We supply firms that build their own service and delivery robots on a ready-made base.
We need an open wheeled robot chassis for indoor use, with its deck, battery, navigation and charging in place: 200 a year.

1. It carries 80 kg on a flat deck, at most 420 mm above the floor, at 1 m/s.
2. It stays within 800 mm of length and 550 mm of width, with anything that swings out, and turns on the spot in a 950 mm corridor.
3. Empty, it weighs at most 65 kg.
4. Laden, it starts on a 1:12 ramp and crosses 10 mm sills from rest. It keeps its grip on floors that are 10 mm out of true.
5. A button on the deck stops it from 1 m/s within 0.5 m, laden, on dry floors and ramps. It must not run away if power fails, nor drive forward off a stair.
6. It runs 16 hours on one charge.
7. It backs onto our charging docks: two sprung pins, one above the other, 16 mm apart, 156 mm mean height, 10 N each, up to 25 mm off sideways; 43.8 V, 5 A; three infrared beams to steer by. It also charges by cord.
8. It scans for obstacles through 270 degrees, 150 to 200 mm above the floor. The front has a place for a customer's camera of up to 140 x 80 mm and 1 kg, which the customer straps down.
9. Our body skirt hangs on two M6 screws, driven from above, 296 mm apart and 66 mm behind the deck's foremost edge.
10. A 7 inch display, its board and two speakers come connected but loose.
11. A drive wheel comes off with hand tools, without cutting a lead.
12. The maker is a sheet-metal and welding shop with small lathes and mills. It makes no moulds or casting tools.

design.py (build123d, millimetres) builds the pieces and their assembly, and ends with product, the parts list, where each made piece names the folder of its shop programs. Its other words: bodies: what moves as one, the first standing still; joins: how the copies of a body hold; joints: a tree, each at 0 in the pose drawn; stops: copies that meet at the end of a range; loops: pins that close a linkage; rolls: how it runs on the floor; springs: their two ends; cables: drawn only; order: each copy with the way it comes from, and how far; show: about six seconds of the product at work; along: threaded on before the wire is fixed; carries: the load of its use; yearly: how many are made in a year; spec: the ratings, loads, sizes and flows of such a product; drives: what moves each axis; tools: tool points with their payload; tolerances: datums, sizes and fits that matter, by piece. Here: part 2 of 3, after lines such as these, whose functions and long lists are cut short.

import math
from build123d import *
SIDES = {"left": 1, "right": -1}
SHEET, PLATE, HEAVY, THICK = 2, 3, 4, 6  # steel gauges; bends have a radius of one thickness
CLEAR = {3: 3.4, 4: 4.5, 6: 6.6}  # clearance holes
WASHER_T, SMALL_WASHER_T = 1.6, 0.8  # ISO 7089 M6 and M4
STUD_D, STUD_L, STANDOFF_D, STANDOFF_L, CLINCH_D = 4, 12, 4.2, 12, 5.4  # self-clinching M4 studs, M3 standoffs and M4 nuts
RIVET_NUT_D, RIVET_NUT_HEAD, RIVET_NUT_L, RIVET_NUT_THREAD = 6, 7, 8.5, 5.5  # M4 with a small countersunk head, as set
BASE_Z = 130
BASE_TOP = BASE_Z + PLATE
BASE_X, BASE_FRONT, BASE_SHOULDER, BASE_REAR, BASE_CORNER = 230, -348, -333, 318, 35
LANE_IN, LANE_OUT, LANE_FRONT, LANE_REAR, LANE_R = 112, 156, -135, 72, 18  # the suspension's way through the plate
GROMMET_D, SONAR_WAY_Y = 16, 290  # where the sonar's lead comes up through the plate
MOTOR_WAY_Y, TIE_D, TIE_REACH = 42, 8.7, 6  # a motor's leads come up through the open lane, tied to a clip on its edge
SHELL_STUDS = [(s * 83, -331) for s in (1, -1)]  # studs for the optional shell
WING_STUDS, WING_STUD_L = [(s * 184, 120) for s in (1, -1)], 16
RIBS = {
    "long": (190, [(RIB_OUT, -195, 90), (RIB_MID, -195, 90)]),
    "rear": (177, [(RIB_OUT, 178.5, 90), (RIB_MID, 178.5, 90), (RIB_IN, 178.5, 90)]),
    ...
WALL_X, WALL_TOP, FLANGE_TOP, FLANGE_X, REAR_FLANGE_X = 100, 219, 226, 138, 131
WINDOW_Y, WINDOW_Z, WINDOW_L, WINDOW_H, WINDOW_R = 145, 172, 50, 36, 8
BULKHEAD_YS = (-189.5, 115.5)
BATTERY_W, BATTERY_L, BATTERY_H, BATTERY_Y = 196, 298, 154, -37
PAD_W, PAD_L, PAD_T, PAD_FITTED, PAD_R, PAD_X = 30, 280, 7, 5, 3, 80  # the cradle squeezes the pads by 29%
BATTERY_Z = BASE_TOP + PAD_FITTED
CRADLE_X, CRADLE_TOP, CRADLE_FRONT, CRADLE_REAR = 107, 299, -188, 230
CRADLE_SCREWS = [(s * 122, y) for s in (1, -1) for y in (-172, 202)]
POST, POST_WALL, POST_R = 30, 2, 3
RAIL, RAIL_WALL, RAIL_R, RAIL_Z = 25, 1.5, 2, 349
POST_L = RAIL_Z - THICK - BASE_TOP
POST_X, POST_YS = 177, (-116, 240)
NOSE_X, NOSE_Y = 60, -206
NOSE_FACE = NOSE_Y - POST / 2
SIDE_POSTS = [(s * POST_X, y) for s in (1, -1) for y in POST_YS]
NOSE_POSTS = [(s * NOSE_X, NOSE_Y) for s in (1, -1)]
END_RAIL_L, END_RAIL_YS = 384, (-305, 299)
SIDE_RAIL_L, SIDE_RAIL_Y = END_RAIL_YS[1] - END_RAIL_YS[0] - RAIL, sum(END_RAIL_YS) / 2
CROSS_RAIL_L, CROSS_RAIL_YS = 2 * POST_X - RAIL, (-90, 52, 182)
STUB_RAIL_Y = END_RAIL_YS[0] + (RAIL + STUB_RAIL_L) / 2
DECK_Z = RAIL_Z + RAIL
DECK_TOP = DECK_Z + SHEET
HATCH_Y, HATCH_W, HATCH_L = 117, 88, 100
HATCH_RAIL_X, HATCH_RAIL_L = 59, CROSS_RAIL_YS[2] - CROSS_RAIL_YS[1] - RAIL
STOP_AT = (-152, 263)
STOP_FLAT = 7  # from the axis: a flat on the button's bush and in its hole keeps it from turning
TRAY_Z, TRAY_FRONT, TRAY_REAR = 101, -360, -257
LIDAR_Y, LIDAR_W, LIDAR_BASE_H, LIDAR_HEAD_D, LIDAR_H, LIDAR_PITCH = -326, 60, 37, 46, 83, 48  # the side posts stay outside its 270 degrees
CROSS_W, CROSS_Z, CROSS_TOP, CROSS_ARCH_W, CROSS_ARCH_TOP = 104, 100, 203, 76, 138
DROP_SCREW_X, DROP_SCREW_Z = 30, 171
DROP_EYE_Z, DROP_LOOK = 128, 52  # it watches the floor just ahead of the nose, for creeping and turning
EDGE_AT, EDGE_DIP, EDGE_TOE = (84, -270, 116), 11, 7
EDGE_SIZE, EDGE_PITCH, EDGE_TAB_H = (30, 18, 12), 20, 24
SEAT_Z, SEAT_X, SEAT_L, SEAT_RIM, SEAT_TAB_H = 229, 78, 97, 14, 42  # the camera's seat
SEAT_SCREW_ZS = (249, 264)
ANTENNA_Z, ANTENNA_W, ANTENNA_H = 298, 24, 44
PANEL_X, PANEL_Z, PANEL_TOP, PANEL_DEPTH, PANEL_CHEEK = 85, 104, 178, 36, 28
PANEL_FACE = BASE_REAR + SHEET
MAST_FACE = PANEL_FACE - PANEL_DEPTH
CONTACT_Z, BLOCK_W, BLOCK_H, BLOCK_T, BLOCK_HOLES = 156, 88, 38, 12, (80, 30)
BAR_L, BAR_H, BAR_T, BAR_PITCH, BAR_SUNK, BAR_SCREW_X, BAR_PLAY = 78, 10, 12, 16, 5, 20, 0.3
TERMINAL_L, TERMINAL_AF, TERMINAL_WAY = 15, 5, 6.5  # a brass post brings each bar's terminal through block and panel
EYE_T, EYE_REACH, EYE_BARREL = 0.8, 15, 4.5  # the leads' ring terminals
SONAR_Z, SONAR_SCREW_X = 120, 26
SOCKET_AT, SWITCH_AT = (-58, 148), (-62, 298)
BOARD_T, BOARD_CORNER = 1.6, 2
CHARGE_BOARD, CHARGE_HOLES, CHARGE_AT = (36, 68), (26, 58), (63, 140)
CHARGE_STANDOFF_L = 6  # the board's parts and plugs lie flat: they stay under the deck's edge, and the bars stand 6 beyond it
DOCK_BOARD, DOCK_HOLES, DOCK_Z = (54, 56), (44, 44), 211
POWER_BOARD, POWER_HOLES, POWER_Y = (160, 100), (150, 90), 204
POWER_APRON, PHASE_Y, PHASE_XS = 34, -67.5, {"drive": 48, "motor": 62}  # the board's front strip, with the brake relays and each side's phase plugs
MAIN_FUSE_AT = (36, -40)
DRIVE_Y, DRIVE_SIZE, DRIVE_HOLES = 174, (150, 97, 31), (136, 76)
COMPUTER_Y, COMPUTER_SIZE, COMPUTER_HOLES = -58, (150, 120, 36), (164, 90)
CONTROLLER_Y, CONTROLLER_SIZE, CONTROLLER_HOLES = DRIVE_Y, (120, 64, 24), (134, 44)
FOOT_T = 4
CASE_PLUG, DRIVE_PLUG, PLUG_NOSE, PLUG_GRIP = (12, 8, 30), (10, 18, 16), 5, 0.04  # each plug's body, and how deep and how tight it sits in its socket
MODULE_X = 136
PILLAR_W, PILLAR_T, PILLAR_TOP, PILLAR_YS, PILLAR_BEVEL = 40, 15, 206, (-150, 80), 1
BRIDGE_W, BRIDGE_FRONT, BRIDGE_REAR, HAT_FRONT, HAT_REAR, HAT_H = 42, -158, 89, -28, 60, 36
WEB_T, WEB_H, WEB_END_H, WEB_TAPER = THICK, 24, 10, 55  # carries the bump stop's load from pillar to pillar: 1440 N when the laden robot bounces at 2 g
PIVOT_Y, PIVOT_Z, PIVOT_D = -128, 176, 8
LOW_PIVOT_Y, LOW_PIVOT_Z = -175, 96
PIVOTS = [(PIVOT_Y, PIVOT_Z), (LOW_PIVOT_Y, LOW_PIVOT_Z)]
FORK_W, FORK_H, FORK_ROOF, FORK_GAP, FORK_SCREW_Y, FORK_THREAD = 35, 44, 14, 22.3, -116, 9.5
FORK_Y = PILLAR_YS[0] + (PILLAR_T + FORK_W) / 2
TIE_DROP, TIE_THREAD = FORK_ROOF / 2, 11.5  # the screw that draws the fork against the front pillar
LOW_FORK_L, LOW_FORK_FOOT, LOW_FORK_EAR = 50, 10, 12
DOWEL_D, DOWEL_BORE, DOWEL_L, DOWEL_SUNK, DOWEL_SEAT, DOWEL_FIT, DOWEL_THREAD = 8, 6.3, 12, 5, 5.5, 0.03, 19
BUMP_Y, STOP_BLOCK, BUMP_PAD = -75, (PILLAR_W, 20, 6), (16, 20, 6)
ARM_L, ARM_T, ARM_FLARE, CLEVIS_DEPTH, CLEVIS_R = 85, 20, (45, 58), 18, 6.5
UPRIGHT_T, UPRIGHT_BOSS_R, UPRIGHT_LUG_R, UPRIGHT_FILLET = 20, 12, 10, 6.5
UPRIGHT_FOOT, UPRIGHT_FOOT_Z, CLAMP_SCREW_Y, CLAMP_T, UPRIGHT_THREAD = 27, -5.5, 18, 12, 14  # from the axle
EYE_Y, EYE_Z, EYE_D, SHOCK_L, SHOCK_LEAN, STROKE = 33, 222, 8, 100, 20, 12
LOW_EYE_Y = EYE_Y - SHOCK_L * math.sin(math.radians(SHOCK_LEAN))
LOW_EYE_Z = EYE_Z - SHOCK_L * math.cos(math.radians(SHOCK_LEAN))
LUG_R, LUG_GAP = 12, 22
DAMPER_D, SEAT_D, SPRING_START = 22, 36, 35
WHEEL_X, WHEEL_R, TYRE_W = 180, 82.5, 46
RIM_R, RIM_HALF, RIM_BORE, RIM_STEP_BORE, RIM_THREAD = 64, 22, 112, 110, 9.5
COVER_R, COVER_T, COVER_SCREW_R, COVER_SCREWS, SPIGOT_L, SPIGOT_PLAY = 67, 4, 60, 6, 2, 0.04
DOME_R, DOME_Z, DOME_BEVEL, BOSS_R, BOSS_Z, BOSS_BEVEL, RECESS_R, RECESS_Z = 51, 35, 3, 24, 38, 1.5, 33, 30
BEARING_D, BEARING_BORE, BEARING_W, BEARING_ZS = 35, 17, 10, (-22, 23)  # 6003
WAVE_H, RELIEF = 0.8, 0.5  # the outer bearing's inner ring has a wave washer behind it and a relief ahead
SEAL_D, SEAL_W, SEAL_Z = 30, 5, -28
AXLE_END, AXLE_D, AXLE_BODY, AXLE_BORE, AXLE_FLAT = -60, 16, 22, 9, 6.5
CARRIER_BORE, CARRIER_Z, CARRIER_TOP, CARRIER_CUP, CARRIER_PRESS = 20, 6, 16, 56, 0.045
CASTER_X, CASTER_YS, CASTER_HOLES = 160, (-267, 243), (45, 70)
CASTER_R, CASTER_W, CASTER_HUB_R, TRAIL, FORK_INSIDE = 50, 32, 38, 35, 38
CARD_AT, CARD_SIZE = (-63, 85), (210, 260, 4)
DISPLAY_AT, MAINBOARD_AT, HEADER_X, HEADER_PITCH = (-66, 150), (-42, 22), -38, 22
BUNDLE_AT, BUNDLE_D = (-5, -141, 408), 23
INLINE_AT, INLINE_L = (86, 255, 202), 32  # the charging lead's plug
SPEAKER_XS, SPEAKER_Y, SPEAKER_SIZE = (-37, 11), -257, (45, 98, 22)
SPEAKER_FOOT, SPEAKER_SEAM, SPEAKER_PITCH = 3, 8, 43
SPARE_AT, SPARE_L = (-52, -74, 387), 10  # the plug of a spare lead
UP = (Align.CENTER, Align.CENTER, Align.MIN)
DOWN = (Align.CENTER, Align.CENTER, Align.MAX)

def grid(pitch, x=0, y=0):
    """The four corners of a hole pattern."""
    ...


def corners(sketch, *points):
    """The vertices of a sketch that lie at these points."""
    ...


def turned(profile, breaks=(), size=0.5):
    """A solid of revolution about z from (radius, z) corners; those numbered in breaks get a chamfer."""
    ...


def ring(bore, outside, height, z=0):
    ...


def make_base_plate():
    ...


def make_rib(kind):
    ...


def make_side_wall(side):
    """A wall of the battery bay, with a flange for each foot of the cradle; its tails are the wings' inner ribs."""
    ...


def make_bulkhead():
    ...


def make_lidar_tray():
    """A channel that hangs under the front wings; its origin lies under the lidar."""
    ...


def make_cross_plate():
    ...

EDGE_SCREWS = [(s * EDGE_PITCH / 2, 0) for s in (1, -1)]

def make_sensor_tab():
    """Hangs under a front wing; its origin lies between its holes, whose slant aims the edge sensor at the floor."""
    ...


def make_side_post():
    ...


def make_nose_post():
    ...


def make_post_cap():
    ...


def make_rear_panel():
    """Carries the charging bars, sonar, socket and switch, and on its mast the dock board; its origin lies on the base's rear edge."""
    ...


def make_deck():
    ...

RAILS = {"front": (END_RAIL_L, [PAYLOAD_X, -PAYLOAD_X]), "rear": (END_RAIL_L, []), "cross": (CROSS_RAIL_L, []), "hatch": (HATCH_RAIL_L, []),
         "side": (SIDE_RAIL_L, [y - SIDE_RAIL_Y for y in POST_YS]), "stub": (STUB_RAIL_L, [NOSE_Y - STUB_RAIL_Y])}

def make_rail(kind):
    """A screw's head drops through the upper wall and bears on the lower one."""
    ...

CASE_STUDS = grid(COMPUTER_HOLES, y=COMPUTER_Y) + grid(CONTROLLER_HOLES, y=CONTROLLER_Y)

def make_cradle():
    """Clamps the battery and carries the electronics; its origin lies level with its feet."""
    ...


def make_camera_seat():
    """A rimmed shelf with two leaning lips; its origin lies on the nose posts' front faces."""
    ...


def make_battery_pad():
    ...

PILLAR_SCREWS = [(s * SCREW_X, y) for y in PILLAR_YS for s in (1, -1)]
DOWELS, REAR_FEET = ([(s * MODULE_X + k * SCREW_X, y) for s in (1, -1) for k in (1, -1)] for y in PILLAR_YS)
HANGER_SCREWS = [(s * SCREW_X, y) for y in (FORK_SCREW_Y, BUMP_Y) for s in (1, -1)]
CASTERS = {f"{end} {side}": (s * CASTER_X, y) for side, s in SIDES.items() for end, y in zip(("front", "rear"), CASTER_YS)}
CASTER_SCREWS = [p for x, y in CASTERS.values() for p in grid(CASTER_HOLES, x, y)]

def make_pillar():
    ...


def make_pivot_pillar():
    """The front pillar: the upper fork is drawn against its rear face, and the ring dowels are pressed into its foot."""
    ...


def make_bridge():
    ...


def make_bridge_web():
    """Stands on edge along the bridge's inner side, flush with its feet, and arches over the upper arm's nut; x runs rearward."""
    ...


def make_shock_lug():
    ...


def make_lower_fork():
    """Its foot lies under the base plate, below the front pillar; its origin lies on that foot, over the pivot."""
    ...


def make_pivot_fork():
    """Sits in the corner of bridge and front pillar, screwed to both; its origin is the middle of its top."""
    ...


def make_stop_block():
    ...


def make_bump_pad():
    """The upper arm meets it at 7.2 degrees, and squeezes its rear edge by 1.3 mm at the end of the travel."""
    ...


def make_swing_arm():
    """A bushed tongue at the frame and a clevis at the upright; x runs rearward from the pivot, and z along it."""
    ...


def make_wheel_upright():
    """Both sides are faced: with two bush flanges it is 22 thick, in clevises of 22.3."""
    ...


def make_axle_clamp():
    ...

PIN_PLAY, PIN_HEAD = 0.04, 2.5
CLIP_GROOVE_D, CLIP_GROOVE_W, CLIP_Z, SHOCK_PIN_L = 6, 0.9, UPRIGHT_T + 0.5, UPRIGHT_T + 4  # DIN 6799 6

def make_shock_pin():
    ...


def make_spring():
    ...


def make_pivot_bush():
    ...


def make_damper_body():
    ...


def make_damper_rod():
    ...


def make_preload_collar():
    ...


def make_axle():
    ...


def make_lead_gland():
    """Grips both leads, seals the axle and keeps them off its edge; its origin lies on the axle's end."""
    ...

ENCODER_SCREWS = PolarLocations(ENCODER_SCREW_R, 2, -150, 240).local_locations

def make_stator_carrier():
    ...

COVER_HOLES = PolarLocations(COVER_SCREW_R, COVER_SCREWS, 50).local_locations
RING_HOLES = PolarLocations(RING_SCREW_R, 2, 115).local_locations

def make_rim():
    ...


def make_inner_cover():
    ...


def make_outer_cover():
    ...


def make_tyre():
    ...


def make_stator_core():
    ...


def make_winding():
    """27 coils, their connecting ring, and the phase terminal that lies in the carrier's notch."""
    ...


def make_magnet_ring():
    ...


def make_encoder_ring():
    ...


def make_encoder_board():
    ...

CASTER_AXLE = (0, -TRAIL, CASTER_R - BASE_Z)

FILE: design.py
def make_caster_plate():
    with BuildPart() as part:
        with BuildSketch():
            RectangleRounded(62, 92, 8)
            with Locations(*grid(CASTER_HOLES)):
                Circle(CLEAR[6] / 2, mode=Mode.SUBTRACT)
        extrude(amount=-PLATE)
        add(turned([(0, -PLATE), (28, -PLATE), (28, -8), (6, -8), (6, -20.1), (16, -20.1), (16, -23), (0, -23)]))
    return part.part


def make_caster_fork():
    _, y, z = CASTER_AXLE
    leg, outside = [(26, -17), (-46, -17), (-46, z - 11), (-26, z - 11), (22, -52)], FORK_INSIDE / 2 + PLATE
    with BuildPart() as part:
        with BuildSketch(Plane.YZ) as side:
            Polygon(*leg, align=None)
            fillet(corners(side, *leg[2:4]), 9)
            fillet(corners(side, leg[4]), 50)
        extrude(amount=outside, both=True)
        with Locations((0, 0, -20)):
            Box(FORK_INSIDE, BASE_Z, BASE_Z, align=DOWN, mode=Mode.SUBTRACT)
        add(turned([(0, -8.1), (28, -8.1), (31, -12), (31, -20), (0, -20)]))
        Hole(6.05)
        for s in (1, -1):
            with BuildSketch(Plane.YZ.offset(s * outside)), Locations((y, z + 36)):
                SlotOverall(44, 14, rotation=90)
            extrude(amount=s * 1.2)  # the pressed bead of each leg
        with Locations(Plane.YZ), Locations((y, z)):
            Hole(4)
    return part.part


def make_caster_axle():
    outside = FORK_INSIDE / 2 + PLATE + WASHER_T
    with BuildPart() as part:
        Cylinder(4, 2 * outside + 14)
        for s in (1, -1):
            with BuildSketch(Plane.XY.offset(s * outside)):
                RegularPolygon(13 / 2, 6, major_radius=False)
            extrude(amount=s * 5.5)
    return part.part


def make_caster_hub():
    half = [(4.05, FORK_INSIDE / 2 - 0.2), (9, FORK_INSIDE / 2 - 0.2), (10, 15), (14, 15), (16, 12), (31, 12), (33, 15), (CASTER_HUB_R, 15),
            (CASTER_HUB_R, 6), (CASTER_HUB_R + 4, 6)]
    with BuildPart() as part:
        add(turned(half + [(r, -z) for r, z in reversed(half)]))
        with PolarLocations(23.5, 8):
            Box(17, 1.2, 24.8)
    return part.part


def make_caster_tread():
    with BuildPart() as part:
        with BuildSketch(Plane.XZ) as section:
            with BuildLine():
                Polyline((45, -CASTER_W / 2), (CASTER_HUB_R, -15), (CASTER_HUB_R, -6), (CASTER_HUB_R + 4, -6),
                         (CASTER_HUB_R + 4, 6), (CASTER_HUB_R, 6), (CASTER_HUB_R, 15), (45, CASTER_W / 2))
                ThreePointArc((45, CASTER_W / 2), (CASTER_R, 0), (45, -CASTER_W / 2))
            make_face()
            fillet(corners(section, (45, CASTER_W / 2), (45, -CASTER_W / 2)), 4)
        revolve(axis=Axis.Z)
    return part.part


# ---------------------------------------------------------------- charging contacts and boards
def make_contact_block():
    with BuildPart() as part:
        Box(BLOCK_W, BLOCK_H, BLOCK_T, align=UP)
        with BuildSketch(Plane.XY.offset(BLOCK_T)), GridLocations(0, BAR_PITCH, 1, 2):
            SlotOverall(BAR_L + BAR_PLAY, BAR_H + BAR_PLAY)
        extrude(amount=-BAR_SUNK, mode=Mode.SUBTRACT)
        with Locations(*grid((2 * BAR_SCREW_X, BAR_PITCH)), *grid(BLOCK_HOLES)):
            Hole(CLEAR[3] / 2)
        with GridLocations(0, BAR_PITCH, 1, 2):
            Hole(TERMINAL_WAY / 2)
    return part.part


BAR_THREAD, BAR_BEVEL = 7, 2


def make_contact_bar():
    with BuildPart() as part:
        with BuildSketch():
            SlotOverall(BAR_L, BAR_H)
        extrude(amount=BAR_T)
        chamfer(part.edges().group_by(Axis.Z)[-1], BAR_BEVEL)
        with GridLocations(BAR_SCREW_X, 0, 3, 1):
            Hole(3 / 2, BAR_THREAD)  # M3
    return part.part


TERMINAL_STUD, TERMINAL_THREAD = 6, 8


def make_terminal_post():
    with BuildPart() as part:
        with BuildSketch():
            RegularPolygon(TERMINAL_AF / 2, 6, major_radius=False)
        extrude(amount=TERMINAL_L)
        Cylinder(3 / 2, TERMINAL_STUD, align=DOWN)  # M3
        with Locations((0, 0, TERMINAL_L)):
            Hole(3 / 2, TERMINAL_THREAD)  # M3
    return part.part


def make_ring_terminal():
    with BuildPart() as part:
        with BuildSketch():
            Circle(3)
            Rectangle(EYE_REACH / 2, 3.5, align=(Align.MIN, Align.CENTER))
            Circle(3.2 / 2, mode=Mode.SUBTRACT)
        extrude(amount=EYE_T)
        with BuildSketch(Plane.YZ.offset(EYE_REACH)), Locations((0, EYE_BARREL / 2)):
            Circle(EYE_BARREL / 2)
        extrude(amount=-10)
    return part.part


def make_board(size, holes, middle=0):
    with BuildPart() as part:
        with BuildSketch():
            with Locations((0, middle)):
                RectangleRounded(*size, BOARD_CORNER)
            with Locations(*holes):
                Circle(3.2 / 2, mode=Mode.SUBTRACT)
        extrude(amount=BOARD_T)
    return part.part


POWER_OUTLINE, POWER_MIDDLE = (POWER_BOARD[0], POWER_BOARD[1] + POWER_APRON), -POWER_APRON / 2
POWER_POSTS = grid(POWER_HOLES) + [(k * POWER_HOLES[0] / 2, -POWER_HOLES[1] / 2 - POWER_APRON) for k in (1, 0, -1)]


def make_power_board():
    with BuildPart() as part:
        add(make_board(POWER_OUTLINE, POWER_POSTS, POWER_MIDDLE))
        with Locations(MAIN_FUSE_AT):
            Hole(2.4 / 2)  # the fuse holder's peg
    return part.part


def make_charge_board():
    return make_board(CHARGE_BOARD, grid(CHARGE_HOLES))


def make_dock_board():
    return make_board(DOCK_BOARD, grid(DOCK_HOLES))


def make_packing_card():
    with BuildPart() as part:
        Box(*CARD_SIZE, align=UP)
    return part.part


# ---------------------------------------------------------------- bought electrics
OUTLET_X, OUTLET_Z, OUTLET_L = 26, 106, 12  # the battery's socket


def make_battery():
    with BuildPart() as part:
        Box(BATTERY_W, BATTERY_L, BATTERY_H, align=UP)
        fillet(part.edges().filter_by(Axis.Z), 5)
        with Locations((OUTLET_X, BATTERY_L / 2, OUTLET_Z)):
            Box(24, 2 * OUTLET_L, 14)
    return part.part


DRIVE_SOCKETS = {"left phases": (62, -20), "left sensors": (62, 15), "right phases": (-62, -20), "right sensors": (-62, 15), "supply": (-30, 10), "bus": (20, 35),
                 "quick stop": (-10, 35)}
SOCKET_H = 6


def plug_nose(body, grip=0):
    """The section of a plug's nose, and of its socket's mouth: one cut corner keys it."""
    with BuildSketch() as section:
        Rectangle(body[0] - 2 + grip, body[1] - 2 + grip)
        chamfer(section.vertices().group_by(Axis.Y)[-1].sort_by(Axis.X)[-1], 2)
    return section.sketch


def make_plug(body):
    """Its origin lies on its socket's face, and its lead leaves along z."""
    with BuildPart() as part:
        Box(*body, align=UP)
        chamfer(part.edges().group_by(Axis.Z)[-1], 1)
        extrude(plug_nose(body, PLUG_GRIP), amount=-PLUG_NOSE)
    return part.part


DRIVE_MOUTHS = {name: Location((x, y, -DRIVE_SIZE[2] - SOCKET_H), (180, 0, 0)) for name, (x, y) in DRIVE_SOCKETS.items()}


def make_servo_drive():
    with BuildPart() as part:
        Box(*DRIVE_SIZE, align=DOWN)
        with Locations(*[(x, y, -DRIVE_SIZE[2]) for x, y in DRIVE_SOCKETS.values()]):
            Box(12, 20, SOCKET_H, align=DOWN)
        with BuildSketch(*[Plane(mouth) for mouth in DRIVE_MOUTHS.values()]):
            add(plug_nose(DRIVE_PLUG))
        extrude(amount=-PLUG_NOSE, mode=Mode.SUBTRACT)
        with Locations(*grid(DRIVE_HOLES)):
            Hole(4 / 2, 8)  # M4
    return part.part


PORT_Z, PORT_XS = 14, (-45, -27, -9, 9, 27, 45)
CASES = {"Computer": (COMPUTER_Y, COMPUTER_SIZE), "Motion controller": (CONTROLLER_Y, CONTROLLER_SIZE)}
PORTS_IN_USE = {("Computer", -1): (1, 2, 3, 4, 5), ("Computer", 1): (3, 5), ("Motion controller", -1): (0, 1, 2, 3, 4, 5), ("Motion controller", 1): (1, 2, 3, 5)}


def case_mouth(size, face, k):
    """The face of socket k at the front (-1) or rear (1) of a case."""
    return Plane((PORT_XS[k], face * (size[1] / 2 + SOCKET_H), PORT_Z), x_dir=(-face, 0, 0), z_dir=(0, face, 0))


def make_case(size, holes, fins):
    """A flanged electronics case with a row of sockets at each end."""
    with BuildPart() as part:
        Box(*size, align=UP)
        Box(holes[0] + 12, size[1], FOOT_T, align=UP)
        if fins:
            with Locations((0, 0, size[2])), GridLocations(8, 0, fins, 1):
                Box(5, size[1], 16, mode=Mode.SUBTRACT)
        with Locations(*[(x, 0, PORT_Z) for x in PORT_XS]):
            Box(13, size[1] + 2 * SOCKET_H, 10)
        with BuildSketch(*[case_mouth(size, face, k) for face in (1, -1) for k in range(len(PORT_XS))]):
            add(plug_nose(CASE_PLUG))
        extrude(amount=-PLUG_NOSE, mode=Mode.SUBTRACT)
        with Locations(*grid(holes)):
            Hole(CLEAR[4] / 2)
    return part.part


def make_lidar():
    r = LIDAR_HEAD_D / 2
    with BuildPart() as part:
        Box(LIDAR_W, LIDAR_W, LIDAR_BASE_H, align=UP)
        fillet(part.edges().filter_by(Axis.Z), 3)
        chamfer(part.edges().group_by(Axis.Z)[-1], 1)
        add(turned([(0, LIDAR_BASE_H), (r - 1, LIDAR_BASE_H), (r - 1, LIDAR_BASE_H + 5), (r, LIDAR_BASE_H + 6), (r, LIDAR_H - 4), (r + 0.5, LIDAR_H - 4),
                    (r + 0.5, LIDAR_H), (0, LIDAR_H)]))
        fillet(part.edges().group_by(Axis.Z)[-1], 2.5)
        with Locations((0, 0, LIDAR_H)):
            Hole(2, 0.6)
        with Locations(*grid((LIDAR_PITCH, LIDAR_PITCH))):
            Hole(3 / 2, 7)  # M3
        with Locations((0, 0, LIDAR_BASE_H)), Locations(*grid((LIDAR_PITCH + 2, LIDAR_PITCH + 2))):
            Hole(2.5, 2)
            Cylinder(2, 2, align=DOWN)  # the heads of the case's screws
            Hole(0.8, 1)
        with Locations(Plane.XZ.offset(-LIDAR_W / 2)), Locations((12, 24), (-12, 24)):
            Cylinder(5, 2 * SOCKET_H)
    return part.part


def make_drop_sensor():
    eye, look = DROP_SCREW_Z - DROP_EYE_Z, math.radians(DROP_LOOK)
    with BuildPart() as part:
        with Locations(Plane.XZ.offset(eye)), Locations((0, 10)):
            Cylinder(9, eye + 10)
        split(bisect_by=Plane((0, -eye, 10), z_dir=(0, math.cos(look), math.sin(look))))
        Box(72, 42, 20, align=UP)
        with GridLocations(2 * DROP_SCREW_X, 0, 2, 1):
            Hole(3 / 2, 8)  # M3
    return part.part


def make_edge_sensor():
    """It looks along -x."""
    with BuildPart() as part:
        with BuildSketch():
            RectangleRounded(*EDGE_SIZE[:2], 1)
            with Locations(*EDGE_SCREWS):
                Circle(CLEAR[3] / 2, mode=Mode.SUBTRACT)
        extrude(amount=EDGE_SIZE[2] / 2, both=True)
        with Locations(Plane.YZ.offset(-EDGE_SIZE[0] / 2)), GridLocations(8, 0, 2, 1):
            Hole(3, 1)
    return part.part


def make_sonar():
    with BuildPart() as part:
        with BuildSketch():
            RectangleRounded(68, 30, 5)
        extrude(amount=14)
        with Locations((0, 0, 14)), GridLocations(30, 0, 2, 1):
            Hole(6, 4)
        with Locations((0, -5, 14)):
            Hole(1.5, 3)
        with GridLocations(2 * SONAR_SCREW_X, 0, 2, 1):
            Hole(3 / 2, 8)  # M3
    return part.part


def make_antenna():
    with BuildPart() as part:
        Box(ANTENNA_W, ANTENNA_H, 1, align=UP)
    return part.part


def make_antenna_clip():
    with BuildPart() as part:
        Box(12, 8, 4, align=UP)
    return part.part


def make_stop_body():
    with BuildPart() as part:
        add(turned([(0, -32), (7, -32), (7, -12), (8, -12), (8, 0), (10, 0), (10, 2), (8, 4), (8, 8), (0, 8)]))
        with Locations((0, -STOP_FLAT)):
            Box(16, 2, 12, align=(Align.CENTER, Align.MAX, Align.MAX), mode=Mode.SUBTRACT)
    return part.part


def make_stop_nut():
    """The button's own slotted ring; its tube key, 20 across, passes over the switch and 2.5 clear of the side rail."""
    with BuildPart() as part:
        add(ring(16, 20, 5))
        with Locations((0, 0, 5)), PolarLocations(9, 4):
            Box(4, 3, 4, mode=Mode.SUBTRACT)
    return part.part


def make_stop_head():
    with BuildPart() as part:
        add(turned([(0, 8), (7, 8), (11.5, 10), (12, 21), (0, 21)]))
        fillet(part.edges().group_by(Axis.Z)[-1], 2)
    return part.part


def make_main_switch():
    return turned([(0, -18), (6, -18), (6, -12), (8, -12), (8, 0), (9.5, 0), (9.5, 2), (6, 3), (6, 6), (0, 6)], [8], 1)


def make_charge_socket():
    return turned([(0, -13), (6, -13), (6, -10), (8, -10), (8, 0), (9.5, 0), (9.5, 2), (6.5, 2), (6.5, -6), (0, -6)])


def make_display():
    with BuildPart() as part:
        Box(172, 108, 4, align=UP)
        with Locations((0, 2, 4)):
            Box(154, 86, 1, mode=Mode.SUBTRACT)
    return part.part


def make_mainboard():
    with BuildPart() as part:
        Box(146, 100, BOARD_T, align=UP)
        for x, y, w, l in ((0, 0, 20, 20), (-25, 5, 10, 14), (25, 5, 10, 14), (40, -28, 14, 14), (-10, -28, 12, 10), (52, 18, 8, 8), (12, 28, 12, 8)):
            with Locations((x, y, BOARD_T)):
                Box(w, l, 2, align=UP)
    return part.part


def make_mainboard_sockets():
    """Rows of headers along the board's right and front edges, and halfway between the right edge and its middle."""
    with BuildPart() as part:
        with BuildSketch():
            Polygon((-71, -48), (20, -48), (20, -41), (HEADER_X + 5, -41), (HEADER_X + 5, 46), (HEADER_X - 5, 46), (HEADER_X - 5, -41),
                    (-61, -41), (-61, 46), (-71, 46), align=None)
        extrude(amount=7)
        with Locations((-66, 0, 7), (HEADER_X, 0, 7)), GridLocations(0, HEADER_PITCH, 1, 4):
            Box(6, 16, 8, mode=Mode.SUBTRACT)
    return part.part


def make_speaker():
    """Two shells on a stepped foot, with a driver and a passive radiator on top and an ear in each scalloped corner."""
    w, l, h = SPEAKER_SIZE
    ears = grid((w - 6, l - 6))
    with BuildPart() as part:
        with BuildSketch(Plane.XY.offset(SPEAKER_FOOT)):
            Rectangle(w, l)
        extrude(amount=h - SPEAKER_FOOT)
        with BuildSketch():
            Rectangle(w - 6, l - 2)
            Rectangle(w, 4)
        extrude(amount=SPEAKER_FOOT)
        with BuildSketch(Plane.XY.offset(SPEAKER_SEAM)):
            Rectangle(w, l)
            Rectangle(w - 0.8, l - 0.8, mode=Mode.SUBTRACT)
        extrude(amount=0.4, mode=Mode.SUBTRACT)
        with Locations(*ears):
            Cylinder(5, h, align=UP, mode=Mode.SUBTRACT)
        with BuildSketch(Plane.XY.offset(h / 2 - 0.5)):
            RectangleRounded(w, l, 3)
            with Locations(*ears):
                Circle(1.5, mode=Mode.SUBTRACT)
        extrude(amount=1.5)
        with BuildSketch(Plane.XY.offset(h)) as frames:
            with GridLocations(0, SPEAKER_PITCH, 1, 2):
                Rectangle(w - 3, SPEAKER_PITCH - 2)
            chamfer(frames.vertices(), 4)
        extrude(amount=-1, mode=Mode.SUBTRACT)
        with Locations((0, 0, h)), GridLocations(0, SPEAKER_PITCH, 1, 2), GridLocations(32, 32, 2, 2):
            Hole(1.2, 3)  # each frame's four screws
        surround = [(0, 0), (18, 0), (18, -3), (16.5, -3), (15.5, -1.5), (14, -1.5), (13, -3)]
        for y, cone in ((-SPEAKER_PITCH / 2, [(12, -2.5), (7, -1), (0, -0.4)]), (SPEAKER_PITCH / 2, [(0, -3)])):
            with Locations((0, y, h)):
                add(turned(surround + cone), mode=Mode.SUBTRACT)
    return part.part


def make_tape():
    """A strip of cloth tape folded over the card's edge."""
    with BuildPart() as part:
        with BuildSketch(Plane.XZ):
            Polygon((-22, 0), (0, 0), (0, -CARD_SIZE[2]), (0.4, -CARD_SIZE[2]), (0.4, 0.4), (-22, 0.4), align=None)
        extrude(amount=9, both=True)
    return part.part


def make_post_tie():
    with BuildPart() as part:
        with BuildSketch():
            RectangleRounded(POST + 2.4, POST + 2.4, POST_R + 1.2)
            with Locations((POST / 2 + 3, -POST / 2 + 4)):
                Rectangle(5, 6)
            RectangleRounded(POST, POST, POST_R, mode=Mode.SUBTRACT)
        extrude(amount=4)
    return part.part


def make_bundle_tie():
    with BuildPart() as part:
        with BuildSketch():
            Circle(BUNDLE_D / 2 + 1)
            with Locations((0, BUNDLE_D / 2)):
                Rectangle(5, 5, align=(Align.CENTER, Align.MIN))
                Rectangle(1, 28, align=(Align.CENTER, Align.MIN))
            Circle(BUNDLE_D / 2, mode=Mode.SUBTRACT)
        extrude(amount=2, both=True)
    return part.part


def make_inline_plug():
    with BuildPart() as part:
        with BuildSketch() as section:
            Rectangle(8, 16)
            chamfer(section.vertices().group_by(Axis.Y)[-1], 2.5)
        extrude(amount=INLINE_L / 2, both=True)
    return part.part


def make_spare_plug():
    with BuildPart() as part:
        Box(8, SPARE_L, 4.5)
        with Locations((0, 0, 4.5 / 2)):
            Box(3, SPARE_L / 2, 1.6)
    return part.part


def make_grommet():
    r = GROMMET_D / 2
    return turned([(r - 3, -3), (r - 1, -3), (r + 0.7, -0.5), (r + 0.7, 0), (r, 0), (r, PLATE), (r + 3, PLATE), (r + 3, PLATE + 2), (r - 3, PLATE + 2)], [7, 8], 0.8)


def make_edge_clip():
    """Bites on the lane's edge, and its tie holds a motor's two leads; its origin lies on that edge, in the middle of the plate."""
    with BuildPart() as part:
        Box(2 * TIE_REACH, 10, PLATE + 2.4)
        Box(TIE_REACH, 10, PLATE, align=(Align.MAX, Align.CENTER, Align.CENTER), mode=Mode.SUBTRACT)
        with Locations((TIE_REACH, 0)):
            Cylinder(TIE_D / 2 + 1.2, 3.6)
            Hole(TIE_D / 2)
    return part.part


def make_edging():
    """Grommet strip round a wall's window, where the motor's leads pass; its butt joint is left out."""
    with BuildPart() as part:
        for lip, z, thickness in ((0, 0, PLATE), (2, PLATE, 1), (0.7, -1, 1)):
            with BuildSketch(Plane.XY.offset(z)):
                RectangleRounded(WINDOW_L + 2 * lip, WINDOW_H + 2 * lip, WINDOW_R + lip)
                RectangleRounded(WINDOW_L - 3, WINDOW_H - 3, WINDOW_R - 1.5, mode=Mode.SUBTRACT)
            extrude(amount=thickness)
    return part.part


# ---------------------------------------------------------------- standard parts
def make_cap_screw(d, length):
    head, key = {4: (7, 3), 6: (10, 5)}[d]
    with BuildPart() as part:
        add(turned([(0, -length), (d / 2, -length), (d / 2, 0), (head / 2, 0), (head / 2, d), (0, d)], [1, 4]))
        with BuildSketch(Plane.XY.offset(d)):
            RegularPolygon(key / 2, 6, major_radius=False)
        extrude(amount=-0.55 * d, mode=Mode.SUBTRACT)
    return part.part


def make_button_screw(d, length):
    head, high, key = {3: (5.7, 1.65, 2), 4: (7.6, 2.2, 2.5), 6: (10.5, 3.3, 4)}[d]
    with BuildPart() as part:
        with BuildSketch(Plane.XZ):
            with BuildLine():
                Polyline((0.7 * key, high), (0, high), (0, -length), (d / 2 - 0.4, -length), (d / 2, 0.4 - length), (d / 2, 0), (head / 2, 0), (head / 2, 0.3))
                RadiusArc((0.7 * key, high), (head / 2, 0.3), head / 2)
            make_face()
        revolve(axis=Axis.Z)
        with BuildSketch(Plane.XY.offset(high)):
            RegularPolygon(key / 2, 6, major_radius=False)
        extrude(amount=-0.6 * high, mode=Mode.SUBTRACT)
    return part.part


SHOCK_GRIP, SHOULDER_THREAD = LUG_GAP + 2 * HEAVY, 11


def make_shoulder_screw(grip):
    r, tip = (PIVOT_D - PIN_PLAY) / 2, -grip - SHOULDER_THREAD
    with BuildPart() as part:
        add(turned([(0, tip), (3, tip), (3, -grip), (r, -grip), (r, 0), (6.5, 0), (6.5, 5.5), (0, 5.5)], [1, 6]))
        with BuildSketch(Plane.XY.offset(5.5)):
            RegularPolygon(2, 6, major_radius=False)
        extrude(amount=-3.3, mode=Mode.SUBTRACT)
    return part.part


def make_nut(d, flats, high, collar=0):
    with BuildPart() as part:
        with BuildSketch():
            RegularPolygon(flats / 2, 6, major_radius=False)
        extrude(amount=high)
        if collar:
            Cylinder(flats / 2 - 0.5, high + collar, align=UP)
        Hole(d / 2)
    return part.part


def make_stud(length=STUD_L):
    return turned([(0, 0), (STUD_D / 2, 0), (STUD_D / 2, length), (0, length)], [2])


def make_clinch_nut():
    return turned([(2, -0.9), (CLINCH_D / 2, -0.9), (CLINCH_D / 2, 0), (7.9 / 2, 0), (7.9 / 2, 2), (2, 2)])


def make_rivet_nut():
    r, head, thread_start = RIVET_NUT_D / 2, RIVET_NUT_HEAD / 2, RIVET_NUT_THREAD - RIVET_NUT_L
    return turned([(2.4, 0), (head, 0), (r, r - head), (r, -RIVET_NUT_L), (2, -RIVET_NUT_L), (2, thread_start), (2.4, thread_start)])


def make_clip():
    with BuildPart() as part:
        add(ring(CLIP_GROOVE_D, 12, 0.7))
        Box(6, 5.3, 2, align=(Align.MIN, Align.CENTER, Align.CENTER), mode=Mode.SUBTRACT)
    return part.part


# ---------------------------------------------------------------- places
def at(x, y, z, turn=0):
    return Location((x, y, z), (0, 0, turn))


def under(x, y, z):
    """Upside down."""
    return Location((x, y, z), (180, 0, 0))


def outward(s, x, y, z):
    """On side s at the distance x from the middle plane, with its z pointing outward and its y up."""
    return Plane((s * x, y, z), x_dir=(0, s, 0), z_dir=(s, 0, 0)).location


def inward(s, x, y, z):
    return outward(-s, -x, y, z)


def forward(x, y, z):
    return Plane((x, y, z), x_dir=(1, 0, 0), z_dir=(0, -1, 0)).location


def rearward(x, y, z):
    return Plane((x, y, z), x_dir=(-1, 0, 0), z_dir=(0, 1, 0)).location


def hub(s, z=0):
    return outward(s, WHEEL_X + z, 0, WHEEL_R)


def shock(s, along=0):
    return Location((s * MODULE_X, LOW_EYE_Y, LOW_EYE_Z), (-SHOCK_LEAN, 0, 0)) * Pos(0, 0, along)


def across(x, y, z, s=1):
    """With its x pointing rearward, and its z to the left (s = 1) or to the right."""
    return Plane((x, y, z), x_dir=(0, 1, 0), z_dir=(s, 0, 0)).location


def edge_tab(s):
    """On the outer face of a sensor tab, toed out; its z points to the left."""
    x, y, z = EDGE_AT
    return at(s * x, y, z, s * EDGE_TOE) * across(0, 0, 0)


def edge_sensor(s):
    return edge_tab(s) * Pos(0, 0, s * EDGE_SIZE[2] / 2) * Rot(0, 0, EDGE_DIP)


def case_socket(case, face, k):
    y, size = CASES[case]
    return at(0, y, CRADLE_TOP) * case_mouth(size, face, k).location


def ribs(kind):
    rib = make_rib(kind)
    return [at(s * x, y, BASE_TOP, turn) * rib for s in (1, -1) for x, y, turn in RIBS[kind][1]]


def copies(piece, places):
    return [place * piece for place in places]


BOTH = (1, -1)
FLIP = Rot(180, 0, 0)
RAIL_MID, POST_MID = RAIL_Z + RAIL / 2, BASE_TOP + POST_L / 2
POWER_PLACE = at(0, POWER_Y, BASE_Z + STANDOFF_L)
CHARGE_PLACE = rearward(CHARGE_AT[0], BASE_REAR + CHARGE_STANDOFF_L, CHARGE_AT[1])
DOCK_PLACE = rearward(0, MAST_FACE - SHEET + STANDOFF_L, DOCK_Z)
DRIVE_PLACE = at(0, DRIVE_Y, CRADLE_TOP - SHEET)
CASE_PLUGS = [(case, face, k) for (case, face), ks in PORTS_IN_USE.items() for k in ks]
BOARD_POSTS = [place * Pos(*p) for place, holes in ((POWER_PLACE, POWER_POSTS), (DOCK_PLACE, grid(DOCK_HOLES))) for p in holes]
CHARGE_POSTS = [CHARGE_PLACE * Pos(*p) for p in grid(CHARGE_HOLES)]
ARM_PINS = [(y + reach, z) for y, z in PIVOTS for reach in (0, ARM_L)]  # each arm's pin at the frame, then at the upright
SEAT_SCREWS = [forward(s * NOSE_X, NOSE_FACE, z) for s in BOTH for z in SEAT_SCREW_ZS]
BAR_BACK = PANEL_FACE + BLOCK_T - BAR_SUNK
TERMINALS = [forward(0, BAR_BACK - TERMINAL_L, CONTACT_Z + s * BAR_PITCH / 2) for s in BOTH]
CASTER_PLACES = [at(x, y, BASE_Z) for x, y in CASTERS.values()]
CASTER_WHEELS = [place * outward(1, *CASTER_AXLE) for place in CASTER_PLACES]
CARD_TOP = DECK_TOP + CARD_SIZE[2]
CARD_LEFT, CARD_RIGHT = CARD_AT[0] + CARD_SIZE[0] / 2, CARD_AT[0] - CARD_SIZE[0] / 2
TAPES = [at(CARD_LEFT, -35, CARD_TOP), at(CARD_LEFT, 84, CARD_TOP), at(CARD_LEFT, 180, CARD_TOP), at(CARD_RIGHT, 10, CARD_TOP, 180), at(CARD_RIGHT, 84, CARD_TOP, 180)]

if __name__ == "__main__":
    m6x12, m6x16 = make_cap_screw(6, 12), make_cap_screw(6, 16)
    m3x6, m3x8, m3x10, m3x12, m3x16 = (make_button_screw(3, length) for length in (6, 8, 10, 12, 16))
    m4x8, m4x12 = make_button_screw(4, 8), make_button_screw(4, 12)
    lock_nut, washer, small_washer = make_nut(6, 10, 5.2, 1.8), ring(6.4, 12, WASHER_T), ring(4.3, 9, SMALL_WASHER_T)
    assembly = Compound(children=[
        at(0, 0, BASE_Z) * make_base_plate(),  # Base plate-1
        *ribs("long"),  # Long rib
        *ribs("rear"),  # Rear rib
        *ribs("cross"),  # Cross rib
        *ribs("caster"),  # Caster rib
        *ribs("pillar"),  # Pillar rib
        *ribs("short"),  # Short rib

        at(WALL_X, 0, BASE_TOP) * make_side_wall(1),  # Left wall-1
        at(-WALL_X, 0, BASE_TOP) * make_side_wall(-1),  # Right wall-1
        *copies(make_bulkhead(), [at(0, y, BASE_TOP) for y in BULKHEAD_YS]),  # Bulkhead
        at(0, LIDAR_Y, TRAY_Z) * make_lidar_tray(),  # Lidar tray-1
        *copies(make_side_post(), [at(*p, POST_MID) for p in SIDE_POSTS]),  # Side post
        *copies(make_nose_post(), [at(*p, POST_MID) for p in NOSE_POSTS]),  # Nose post
        *copies(make_post_cap(), [at(*p, RAIL_Z - THICK) for p in SIDE_POSTS + NOSE_POSTS]),  # Post cap
        forward(0, NOSE_FACE, CROSS_Z) * make_cross_plate(),  # Cross plate-1
        at(0, BASE_REAR, BASE_TOP) * make_rear_panel(),  # Rear panel-1
        *copies(make_sensor_tab(), [edge_tab(1) * Pos(0, 0, -PLATE), edge_tab(-1)]),  # Sensor tab
        *copies(make_stud(), [at(*p, BASE_Z) for p in SHELL_STUDS]),  # Shell stud
        *copies(make_stud(WING_STUD_L), [at(*p, BASE_Z) for p in WING_STUDS]),  # Wing stud
        *copies(make_clinch_nut(), [under(*p, FLANGE_TOP - PLATE) for p in CRADLE_SCREWS]),  # Clinch nut
        *copies(make_rivet_nut(), SEAT_SCREWS),  # Rivet nut
        *copies(make_edging(), [inward(s, WALL_X + PLATE, WINDOW_Y, WINDOW_Z) for s in BOTH]),  # Window edging
        at(0, 0, DECK_Z) * make_deck(),  # Deck-1
        at(0, END_RAIL_YS[0], RAIL_MID) * make_rail("front"),  # Front rail-1
        at(0, END_RAIL_YS[1], RAIL_MID) * make_rail("rear"),  # Rear rail-1
        *copies(make_rail("side"), [at(s * POST_X, SIDE_RAIL_Y, RAIL_MID, 90) for s in BOTH]),  # Side rail
        *copies(make_rail("cross"), [at(0, y, RAIL_MID) for y in CROSS_RAIL_YS]),  # Cross rail
        *copies(make_rail("hatch"), [at(s * HATCH_RAIL_X, HATCH_Y, RAIL_MID, 90) for s in BOTH]),  # Hatch rail
        *copies(make_rail("stub"), [at(s * NOSE_X, STUB_RAIL_Y, RAIL_MID, 90) for s in BOTH]),  # Stub rail
        *copies(m6x12, [at(*p, RAIL_Z + RAIL_WALL) for p in SIDE_POSTS + NOSE_POSTS]),  # Top screw with thread lock
        *copies(make_caster_plate(), CASTER_PLACES),  # Caster plate
        *copies(make_caster_fork(), CASTER_PLACES),  # Caster fork
        *copies(make_caster_axle(), CASTER_WHEELS),  # Caster axle
        *copies(ring(8.4, 16, WASHER_T, FORK_INSIDE / 2 + PLATE), [place * turn for place in CASTER_WHEELS for turn in (Rot(), FLIP)]),  # Caster axle washer
        *copies(make_caster_hub(), CASTER_WHEELS),  # Caster hub
        *copies(make_caster_tread(), CASTER_WHEELS),  # Caster tread
        *copies(washer, [at(*p, BASE_TOP) for p in CASTER_SCREWS]),  # Caster washer
        *copies(m6x16, [at(*p, BASE_TOP + WASHER_T) for p in CASTER_SCREWS]),  # Caster screw
        *copies(lock_nut, [under(*p, BASE_Z - PLATE) for p in CASTER_SCREWS]),  # Caster nut
        *copies(make_pivot_pillar(), [at(s * MODULE_X, PILLAR_YS[0], BASE_TOP) for s in BOTH]),  # Pivot pillar
        *copies(make_pillar(), [at(s * MODULE_X, PILLAR_YS[1], BASE_TOP) for s in BOTH]),  # Pillar
        *copies(ring(DOWEL_BORE, DOWEL_D, DOWEL_L), [under(*p, BASE_TOP + DOWEL_SUNK) for p in DOWELS]),  # Ring dowel
        *copies(make_lower_fork(), [at(s * MODULE_X, LOW_PIVOT_Y, BASE_Z) for s in BOTH]),  # Lower fork
        *copies(make_bridge(), [at(s * MODULE_X, 0, PILLAR_TOP) for s in BOTH]),  # Bridge
        *copies(make_bridge_web(), [across(s * (MODULE_X - (BRIDGE_W + WEB_T) / 2), 0, PILLAR_TOP + HEAVY) for s in BOTH]),  # Bridge web
        *copies(make_shock_lug(), [outward(s, MODULE_X + x, EYE_Y, EYE_Z) for s in BOTH for x in (LUG_GAP / 2, -LUG_GAP / 2 - HEAVY)]),  # Shock lug
        *copies(make_pivot_fork(), [at(s * MODULE_X, FORK_Y, PILLAR_TOP) for s in BOTH]),  # Pivot fork
        *copies(make_cap_screw(6, 45), [rearward(s * MODULE_X, FORK_Y + FORK_W / 2, PILLAR_TOP - TIE_DROP) for s in BOTH]),  # Fork screw with thread lock
        *copies(make_stop_block(), [at(s * MODULE_X, BUMP_Y, PILLAR_TOP) for s in BOTH]),  # Stop block
        *copies(make_bump_pad(), [under(s * MODULE_X, BUMP_Y, PILLAR_TOP - STOP_BLOCK[2]) for s in BOTH]),  # Bump pad
        *copies(washer, [at(s * MODULE_X + x, y, PILLAR_TOP + HEAVY) for s in BOTH for x, y in PILLAR_SCREWS + HANGER_SCREWS]),  # Bridge washer
        *copies(m6x16, [at(s * MODULE_X + x, y, PILLAR_TOP + HEAVY + WASHER_T) for s in BOTH for x, y in PILLAR_SCREWS]),  # Bridge screw with thread lock
        *copies(m6x12, [at(s * MODULE_X + x, y, PILLAR_TOP + HEAVY + WASHER_T) for s in BOTH for x, y in HANGER_SCREWS]),  # Hanger screw with thread lock
        *copies(m6x16, [under(*p, BASE_Z) for p in REAR_FEET]),  # Pillar screw with thread lock
        *copies(make_cap_screw(6, 30), [under(*p, BASE_Z - LOW_FORK_FOOT) for p in DOWELS]),  # Lower fork screw with thread lock
        *copies(make_swing_arm(), [across(s * MODULE_X, y, z, s) for s in BOTH for y, z in PIVOTS]),  # Swing arm
        *copies(make_wheel_upright(), [across(s * MODULE_X, 0, WHEEL_R) for s in BOTH]),  # Wheel upright
        *copies(make_pivot_bush(), [across(s * MODULE_X + k * ARM_T / 2, y, z, k) for s in BOTH for y, z in ARM_PINS for k in BOTH]),  # Pivot bush
        *copies(make_shoulder_screw(FORK_W), [outward(s, MODULE_X + FORK_W / 2, y, z) for s in BOTH for y, z in ARM_PINS]),  # Pivot bolt
        *copies(lock_nut, [inward(s, MODULE_X - FORK_W / 2, y, z) for s in BOTH for y, z in ARM_PINS]),  # Pivot nut
        *copies(make_damper_body(), [shock(s) for s in BOTH]),  # Damper body
        *copies(make_damper_rod(), [shock(s) for s in BOTH]),  # Damper rod
        *copies(make_preload_collar(), [shock(s, SPRING_START) for s in BOTH]),  # Preload collar
        *copies(make_spring(), [shock(s, SPRING_START) for s in BOTH]),  # Spring
        *copies(make_shock_pin(), [inward(s, MODULE_X + UPRIGHT_T / 2, LOW_EYE_Y, LOW_EYE_Z) for s in BOTH]),  # Shock pin
        *copies(make_clip(), [inward(s, MODULE_X + UPRIGHT_T / 2 - CLIP_Z, LOW_EYE_Y, LOW_EYE_Z) * Rot(0, 0, 90) for s in BOTH]),  # Shock pin clip
        *copies(make_shoulder_screw(SHOCK_GRIP), [outward(s, MODULE_X + LUG_GAP / 2 + HEAVY, EYE_Y, EYE_Z) for s in BOTH]),  # Shock bolt
        *copies(lock_nut, [inward(s, MODULE_X - LUG_GAP / 2 - HEAVY, EYE_Y, EYE_Z) for s in BOTH]),  # Shock nut
        *copies(make_axle_clamp(), [under(s * MODULE_X, 0, WHEEL_R - AXLE_FLAT) for s in BOTH]),  # Axle clamp
        *copies(make_cap_screw(6, 25), [under(s * MODULE_X, k * CLAMP_SCREW_Y, WHEEL_R - AXLE_FLAT - CLAMP_T) for s in BOTH for k in BOTH]),  # Clamp screw with thread lock
        *copies(make_axle(), [hub(s) for s in BOTH]),  # Axle
        *copies(make_lead_gland(), [hub(s, AXLE_END) for s in BOTH]),  # Lead gland
        *copies(make_stator_carrier(), [hub(s) for s in BOTH]),  # Stator carrier
        *copies(make_stator_core(), [hub(s) for s in BOTH]),  # Motor stator
        *copies(make_winding(), [hub(s) for s in BOTH]),  # Motor winding
        *copies(make_encoder_board(), [hub(s, CARRIER_TOP) for s in BOTH]),  # Encoder board
        *copies(m3x8, [hub(s, CARRIER_TOP + BOARD_T) * p for s in BOTH for p in ENCODER_SCREWS]),  # Encoder screw with thread lock
        *copies(ring(BEARING_BORE, 22.8, BEARING_W), [hub(s, z) for s in BOTH for z in BEARING_ZS]),  # Bearing inner ring
        *copies(ring(23, BEARING_D, BEARING_W), [hub(s, z) for s in BOTH for z in BEARING_ZS]),  # Bearing outer ring
        *copies(ring(17.3, 22, WAVE_H), [hub(s, BEARING_ZS[1] - WAVE_H) for s in BOTH]),  # Wave washer
        *copies(ring(BEARING_BORE + 0.02, SEAL_D, SEAL_W), [hub(s, SEAL_Z) for s in BOTH]),  # Shaft seal
        *copies(make_rim(), [hub(s) for s in BOTH]),  # Rim
        *copies(make_magnet_ring(), [hub(s) for s in BOTH]),  # Motor rotor
        *copies(make_tyre(), [hub(s) for s in BOTH]),  # Tyre
        *copies(make_inner_cover(), [hub(s) for s in BOTH]),  # Inner cover
        *copies(make_outer_cover(), [hub(s) for s in BOTH]),  # Outer cover
        *copies(make_encoder_ring(), [hub(s) for s in BOTH]),  # Encoder ring
        *copies(m3x10, [hub(s, RECESS_Z) * p for s in BOTH for p in RING_HOLES]),  # Ring screw with thread lock
        *copies(m4x12, [hub(s, RIM_HALF + COVER_T) * p for s in BOTH for p in COVER_HOLES]),  # Outer cover screw with thread lock
        *copies(m4x12, [hub(s, -RIM_HALF - COVER_T) * p * FLIP for s in BOTH for p in COVER_HOLES]),  # Inner cover screw with thread lock
        *copies(make_battery_pad(), [at(s * PAD_X, BATTERY_Y, z) for z in (BASE_TOP, CRADLE_TOP - SHEET - PAD_T) for s in BOTH]),  # Battery pad
        at(0, BATTERY_Y, BATTERY_Z) * make_battery(),  # Battery-1
        at(0, 0, FLANGE_TOP) * make_cradle(),  # Cradle-1
        *copies(small_washer, [at(*p, FLANGE_TOP + SHEET) for p in CRADLE_SCREWS]),  # Cradle washer
        *copies(m4x12, [at(*p, FLANGE_TOP + SHEET + SMALL_WASHER_T) for p in CRADLE_SCREWS]),  # Cradle screw with thread lock
        DRIVE_PLACE * make_servo_drive(),  # Servo drive-1
        *copies(make_plug(DRIVE_PLUG), [DRIVE_PLACE * mouth for mouth in DRIVE_MOUTHS.values()]),  # Drive plug
        *copies(m4x8, [at(*p, CRADLE_TOP) for p in grid(DRIVE_HOLES, y=DRIVE_Y)]),  # Drive screw with thread lock
        at(0, COMPUTER_Y, CRADLE_TOP) * make_case(COMPUTER_SIZE, COMPUTER_HOLES, 17),  # Computer-1
        at(0, CONTROLLER_Y, CRADLE_TOP) * make_case(CONTROLLER_SIZE, CONTROLLER_HOLES, 0),  # Motion controller-1
        *copies(make_plug(CASE_PLUG), [case_socket(*port) for port in CASE_PLUGS]),  # Case plug
        *copies(make_stud(), [at(*p, CRADLE_TOP - SHEET) for p in CASE_STUDS]),  # Case stud
        *copies(make_nut(4, 7, 3.2, 1.8), [at(*p, CRADLE_TOP + FOOT_T) for p in CASE_STUDS]),  # Case nut
        POWER_PLACE * make_power_board(),  # Power board-1
        CHARGE_PLACE * make_charge_board(),  # Charge board-1
        DOCK_PLACE * make_dock_board(),  # Dock board-1
        *copies(ring(3, STANDOFF_D, STANDOFF_L), [place * Pos(0, 0, -STANDOFF_L) for place in BOARD_POSTS]),  # Standoff
        *copies(ring(3, STANDOFF_D, CHARGE_STANDOFF_L), [place * Pos(0, 0, -CHARGE_STANDOFF_L) for place in CHARGE_POSTS]),  # Short standoff
        *copies(m3x6, [place * Pos(0, 0, BOARD_T) for place in BOARD_POSTS + CHARGE_POSTS]),  # Board screw with thread lock
        rearward(0, PANEL_FACE, CONTACT_Z) * make_contact_block(),  # Contact block-1
        *copies(m3x16, [rearward(x, PANEL_FACE + BLOCK_T, z) for x, z in grid(BLOCK_HOLES, y=CONTACT_Z)]),  # Block screw
        *copies(make_contact_bar(), [rearward(0, BAR_BACK, CONTACT_Z + s * BAR_PITCH / 2) for s in BOTH]),  # Contact bar
        *copies(m3x12, [forward(x, PANEL_FACE, z) for x, z in grid((2 * BAR_SCREW_X, BAR_PITCH), y=CONTACT_Z)]),  # Bar screw with thread lock
        *copies(make_terminal_post(), [place * Pos(0, 0, -TERMINAL_L) for place in TERMINALS]),  # Terminal post
        *copies(make_ring_terminal(), TERMINALS),  # Ring terminal
        *copies(m3x6, [place * Pos(0, 0, EYE_T) for place in TERMINALS]),  # Terminal screw with thread lock
        rearward(0, PANEL_FACE, SONAR_Z) * make_sonar(),  # Sonar-1
        *copies(m3x8, [forward(s * SONAR_SCREW_X, BASE_REAR, SONAR_Z) for s in BOTH]),  # Sonar screw
        rearward(SOCKET_AT[0], PANEL_FACE, SOCKET_AT[1]) * make_charge_socket(),  # Charge socket-1
        at(*SWITCH_AT, PANEL_TOP) * make_main_switch(),  # Main switch-1
        at(*STOP_AT, DECK_TOP) * make_stop_body(),  # Stop button-1
        at(*STOP_AT, DECK_TOP) * make_stop_head(),  # Stop button head-1
        *copies(make_nut(16, 19, 3), [forward(SOCKET_AT[0], BASE_REAR, SOCKET_AT[1]), under(*SWITCH_AT, PANEL_TOP - SHEET)]),  # Panel nut
        under(*STOP_AT, DECK_Z) * make_stop_nut(),  # Stop button ring-1
        at(0, LIDAR_Y, TRAY_Z + PLATE) * make_lidar(),  # Lidar-1
        *copies(m3x8, [under(*p, TRAY_Z) for p in grid((LIDAR_PITCH, LIDAR_PITCH), y=LIDAR_Y)]),  # Lidar screw
        rearward(0, NOSE_FACE, DROP_SCREW_Z) * make_drop_sensor(),  # Drop sensor-1
        *copies(m3x8, [forward(s * DROP_SCREW_X, NOSE_FACE - SHEET, DROP_SCREW_Z) for s in BOTH]),  # Drop sensor screw
        *copies(make_edge_sensor(), [edge_sensor(s) for s in BOTH]),  # Edge sensor
        *copies(m3x16, [edge_sensor(s) * Pos(*p, s * EDGE_SIZE[2] / 2) * Rot(90 - s * 90, 0, 0) for s in BOTH for p in EDGE_SCREWS]),  # Edge sensor screw with thread lock
        at(0, NOSE_FACE, SEAT_Z) * make_camera_seat(),  # Camera seat-1
        *copies(small_washer, [place * Pos(0, 0, SHEET) for place in SEAT_SCREWS]),  # Seat washer
        *copies(m4x12, [place * Pos(0, 0, SHEET + SMALL_WASHER_T) for place in SEAT_SCREWS]),  # Seat screw with thread lock
        *copies(make_antenna(), [forward(s * NOSE_X, NOSE_FACE, ANTENNA_Z) for s in BOTH]),  # Antenna
        *copies(make_antenna_clip(), [forward(-NOSE_X - 3, NOSE_FACE - 1, ANTENNA_Z + z) for z in (10, -12)]),  # Antenna clip
        *copies(make_post_tie(), [at(s * POST_X, POST_YS[1], z) for s, z in ((1, 172), (-1, 152))]),  # Post tie
        forward(*BUNDLE_AT) * Rot(0, 0, -35) * make_bundle_tie(),  # Bundle tie-1
        forward(*INLINE_AT) * make_inline_plug(),  # Charging plug-1
        at(*SPARE_AT) * make_spare_plug(),  # Spare plug-1
        at(0, SONAR_WAY_Y, BASE_Z) * make_grommet(),  # Grommet-1
        *copies(make_edge_clip(), [at(s * LANE_IN, MOTOR_WAY_Y, BASE_Z + PLATE / 2, 90 - s * 90) for s in BOTH]),  # Edge clip
        at(*CARD_AT, DECK_TOP) * make_packing_card(),  # Packing card-1
        *copies(make_tape(), TAPES),  # Tape
        at(*DISPLAY_AT, CARD_TOP) * make_display(),  # Display-1
        at(*MAINBOARD_AT, CARD_TOP) * make_mainboard(),  # Display board-1
        at(*MAINBOARD_AT, CARD_TOP + BOARD_T) * make_mainboard_sockets(),  # Display board sockets-1
        *copies(make_speaker(), [at(x, SPEAKER_Y, DECK_TOP) for x in SPEAKER_XS]),  # Speaker
    ])


# ---------------------------------------------------------------- product
def made(name, material, finish):
    return {name: {"folder": name.lower().replace(" ", "_"), "material": material, "finish": finish}}


def bought(what, finish, grams=None, threads=(), material=None):
    extras = {"grams": grams, "threads": list(threads), "material": material}
    return {"bought": what, "finish": finish, **{key: value for key, value in extras.items() if value}}


def thread(d, start, end, male=False, x=0, y=0, pitch=None):
    """A thread along z."""
    return {"male": male, "d": d, "pitch": pitch or {3: 0.5, 4: 0.7, 6: 1}[d], "from": [x, y, start], "to": [x, y, end]}


def tapped(d, points, start, end):
    return [thread(d, start, end, x=x, y=y) for x, y in points]


def named(piece, first, last=None):
    return [f"{piece}-{k}" for k in range(first, (last or first) + 1)]


def of(side, counts):
    """The copies on one side, for pieces that have so many on each."""
    k = list(SIDES).index(side)
    return [name for piece, n in counts.items() for name in named(piece, k * n + 1, k * n + n)]


def put(names, way, travel):
    return {"put": [names] if isinstance(names, str) else names, "from": list(way), "travel": travel}


def spot(place, x=0, y=0, z=0):
    return list((place * Pos(x, y, z)).position)


STEEL, ALLOY, BLACK = "mild steel S235", "aluminium 6061-T6", "#23242b paint"
CASTER = "4 inch plate swivel caster, 100 x 32 ball-bearing wheel, 80 kg"
MOTOR = "frameless outrunner hub motor 36 V 180 W 7 N m, 27 slots 30 poles, with Hall sensors and thermistor"
DAMPER = "coil-over shock absorber 100 mm, 24 mm stroke, without spring"
ENCODER = "magnetic ring encoder 1024 lines 5 V"
STOP = "emergency stop button 16 mm, 2 NC, 3 A"
MAINBOARD = "display mainboard 12 V 8 W with audio amplifier"
SCREWS = {
    "ISO4762 M6x12": ["Top screw with thread lock", "Hanger screw with thread lock"],
    "ISO4762 M6x16": ["Caster screw", "Bridge screw with thread lock", "Pillar screw with thread lock"],
    "ISO4762 M6x25": ["Clamp screw with thread lock"],
    "ISO4762 M6x30": ["Lower fork screw with thread lock"],
    "ISO4762 M6x45": ["Fork screw with thread lock"],
    "ISO7380 M4x12": ["Seat screw with thread lock", "Cradle screw with thread lock", "Outer cover screw with thread lock", "Inner cover screw with thread lock"],
    "ISO7380 M4x8": ["Drive screw with thread lock"],
    "ISO7380 M3x16": ["Block screw", "Edge sensor screw with thread lock"],
    "ISO7380 M3x12": ["Bar screw with thread lock"],
    "ISO7380 M3x10": ["Ring screw with thread lock"],
    "ISO7380 M3x8": ["Encoder screw with thread lock", "Sonar screw", "Lidar screw", "Drop sensor screw"],
    "ISO7380 M3x6": ["Board screw with thread lock", "Terminal screw with thread lock"],
    "STUD M4x12": ["Shell stud", "Case stud"], "STANDOFF M3x12": ["Standoff"], "STANDOFF M3x6": ["Short standoff"], "CLINCH M4": ["Clinch nut"], "ISO10511 M4": ["Case nut"],
    "ISO7040 M6": ["Caster nut", "Shock nut", "Pivot nut"], "ISO7089 M6": ["Caster washer", "Bridge washer"], "DIN6799 6": ["Shock pin clip"],
    "BEARING 6003": ["Bearing inner ring", "Bearing outer ring"],
}
pieces = {name: {"bought": size, "finish": "stainless steel"} for size, names in SCREWS.items() for name in names}
for name in ["Base plate", *[f"{kind.title()} rib" for kind in RIBS], "Left wall", "Right wall", "Bulkhead", "Lidar tray", "Side post", "Nose post", "Post cap",
             "Cross plate", "Rear panel", *[f"{kind.title()} rail" for kind in RAILS], "Cradle", "Camera seat", "Bridge", "Bridge web", "Shock lug", "Sensor tab"]:
    pieces |= made(name, STEEL, BLACK)
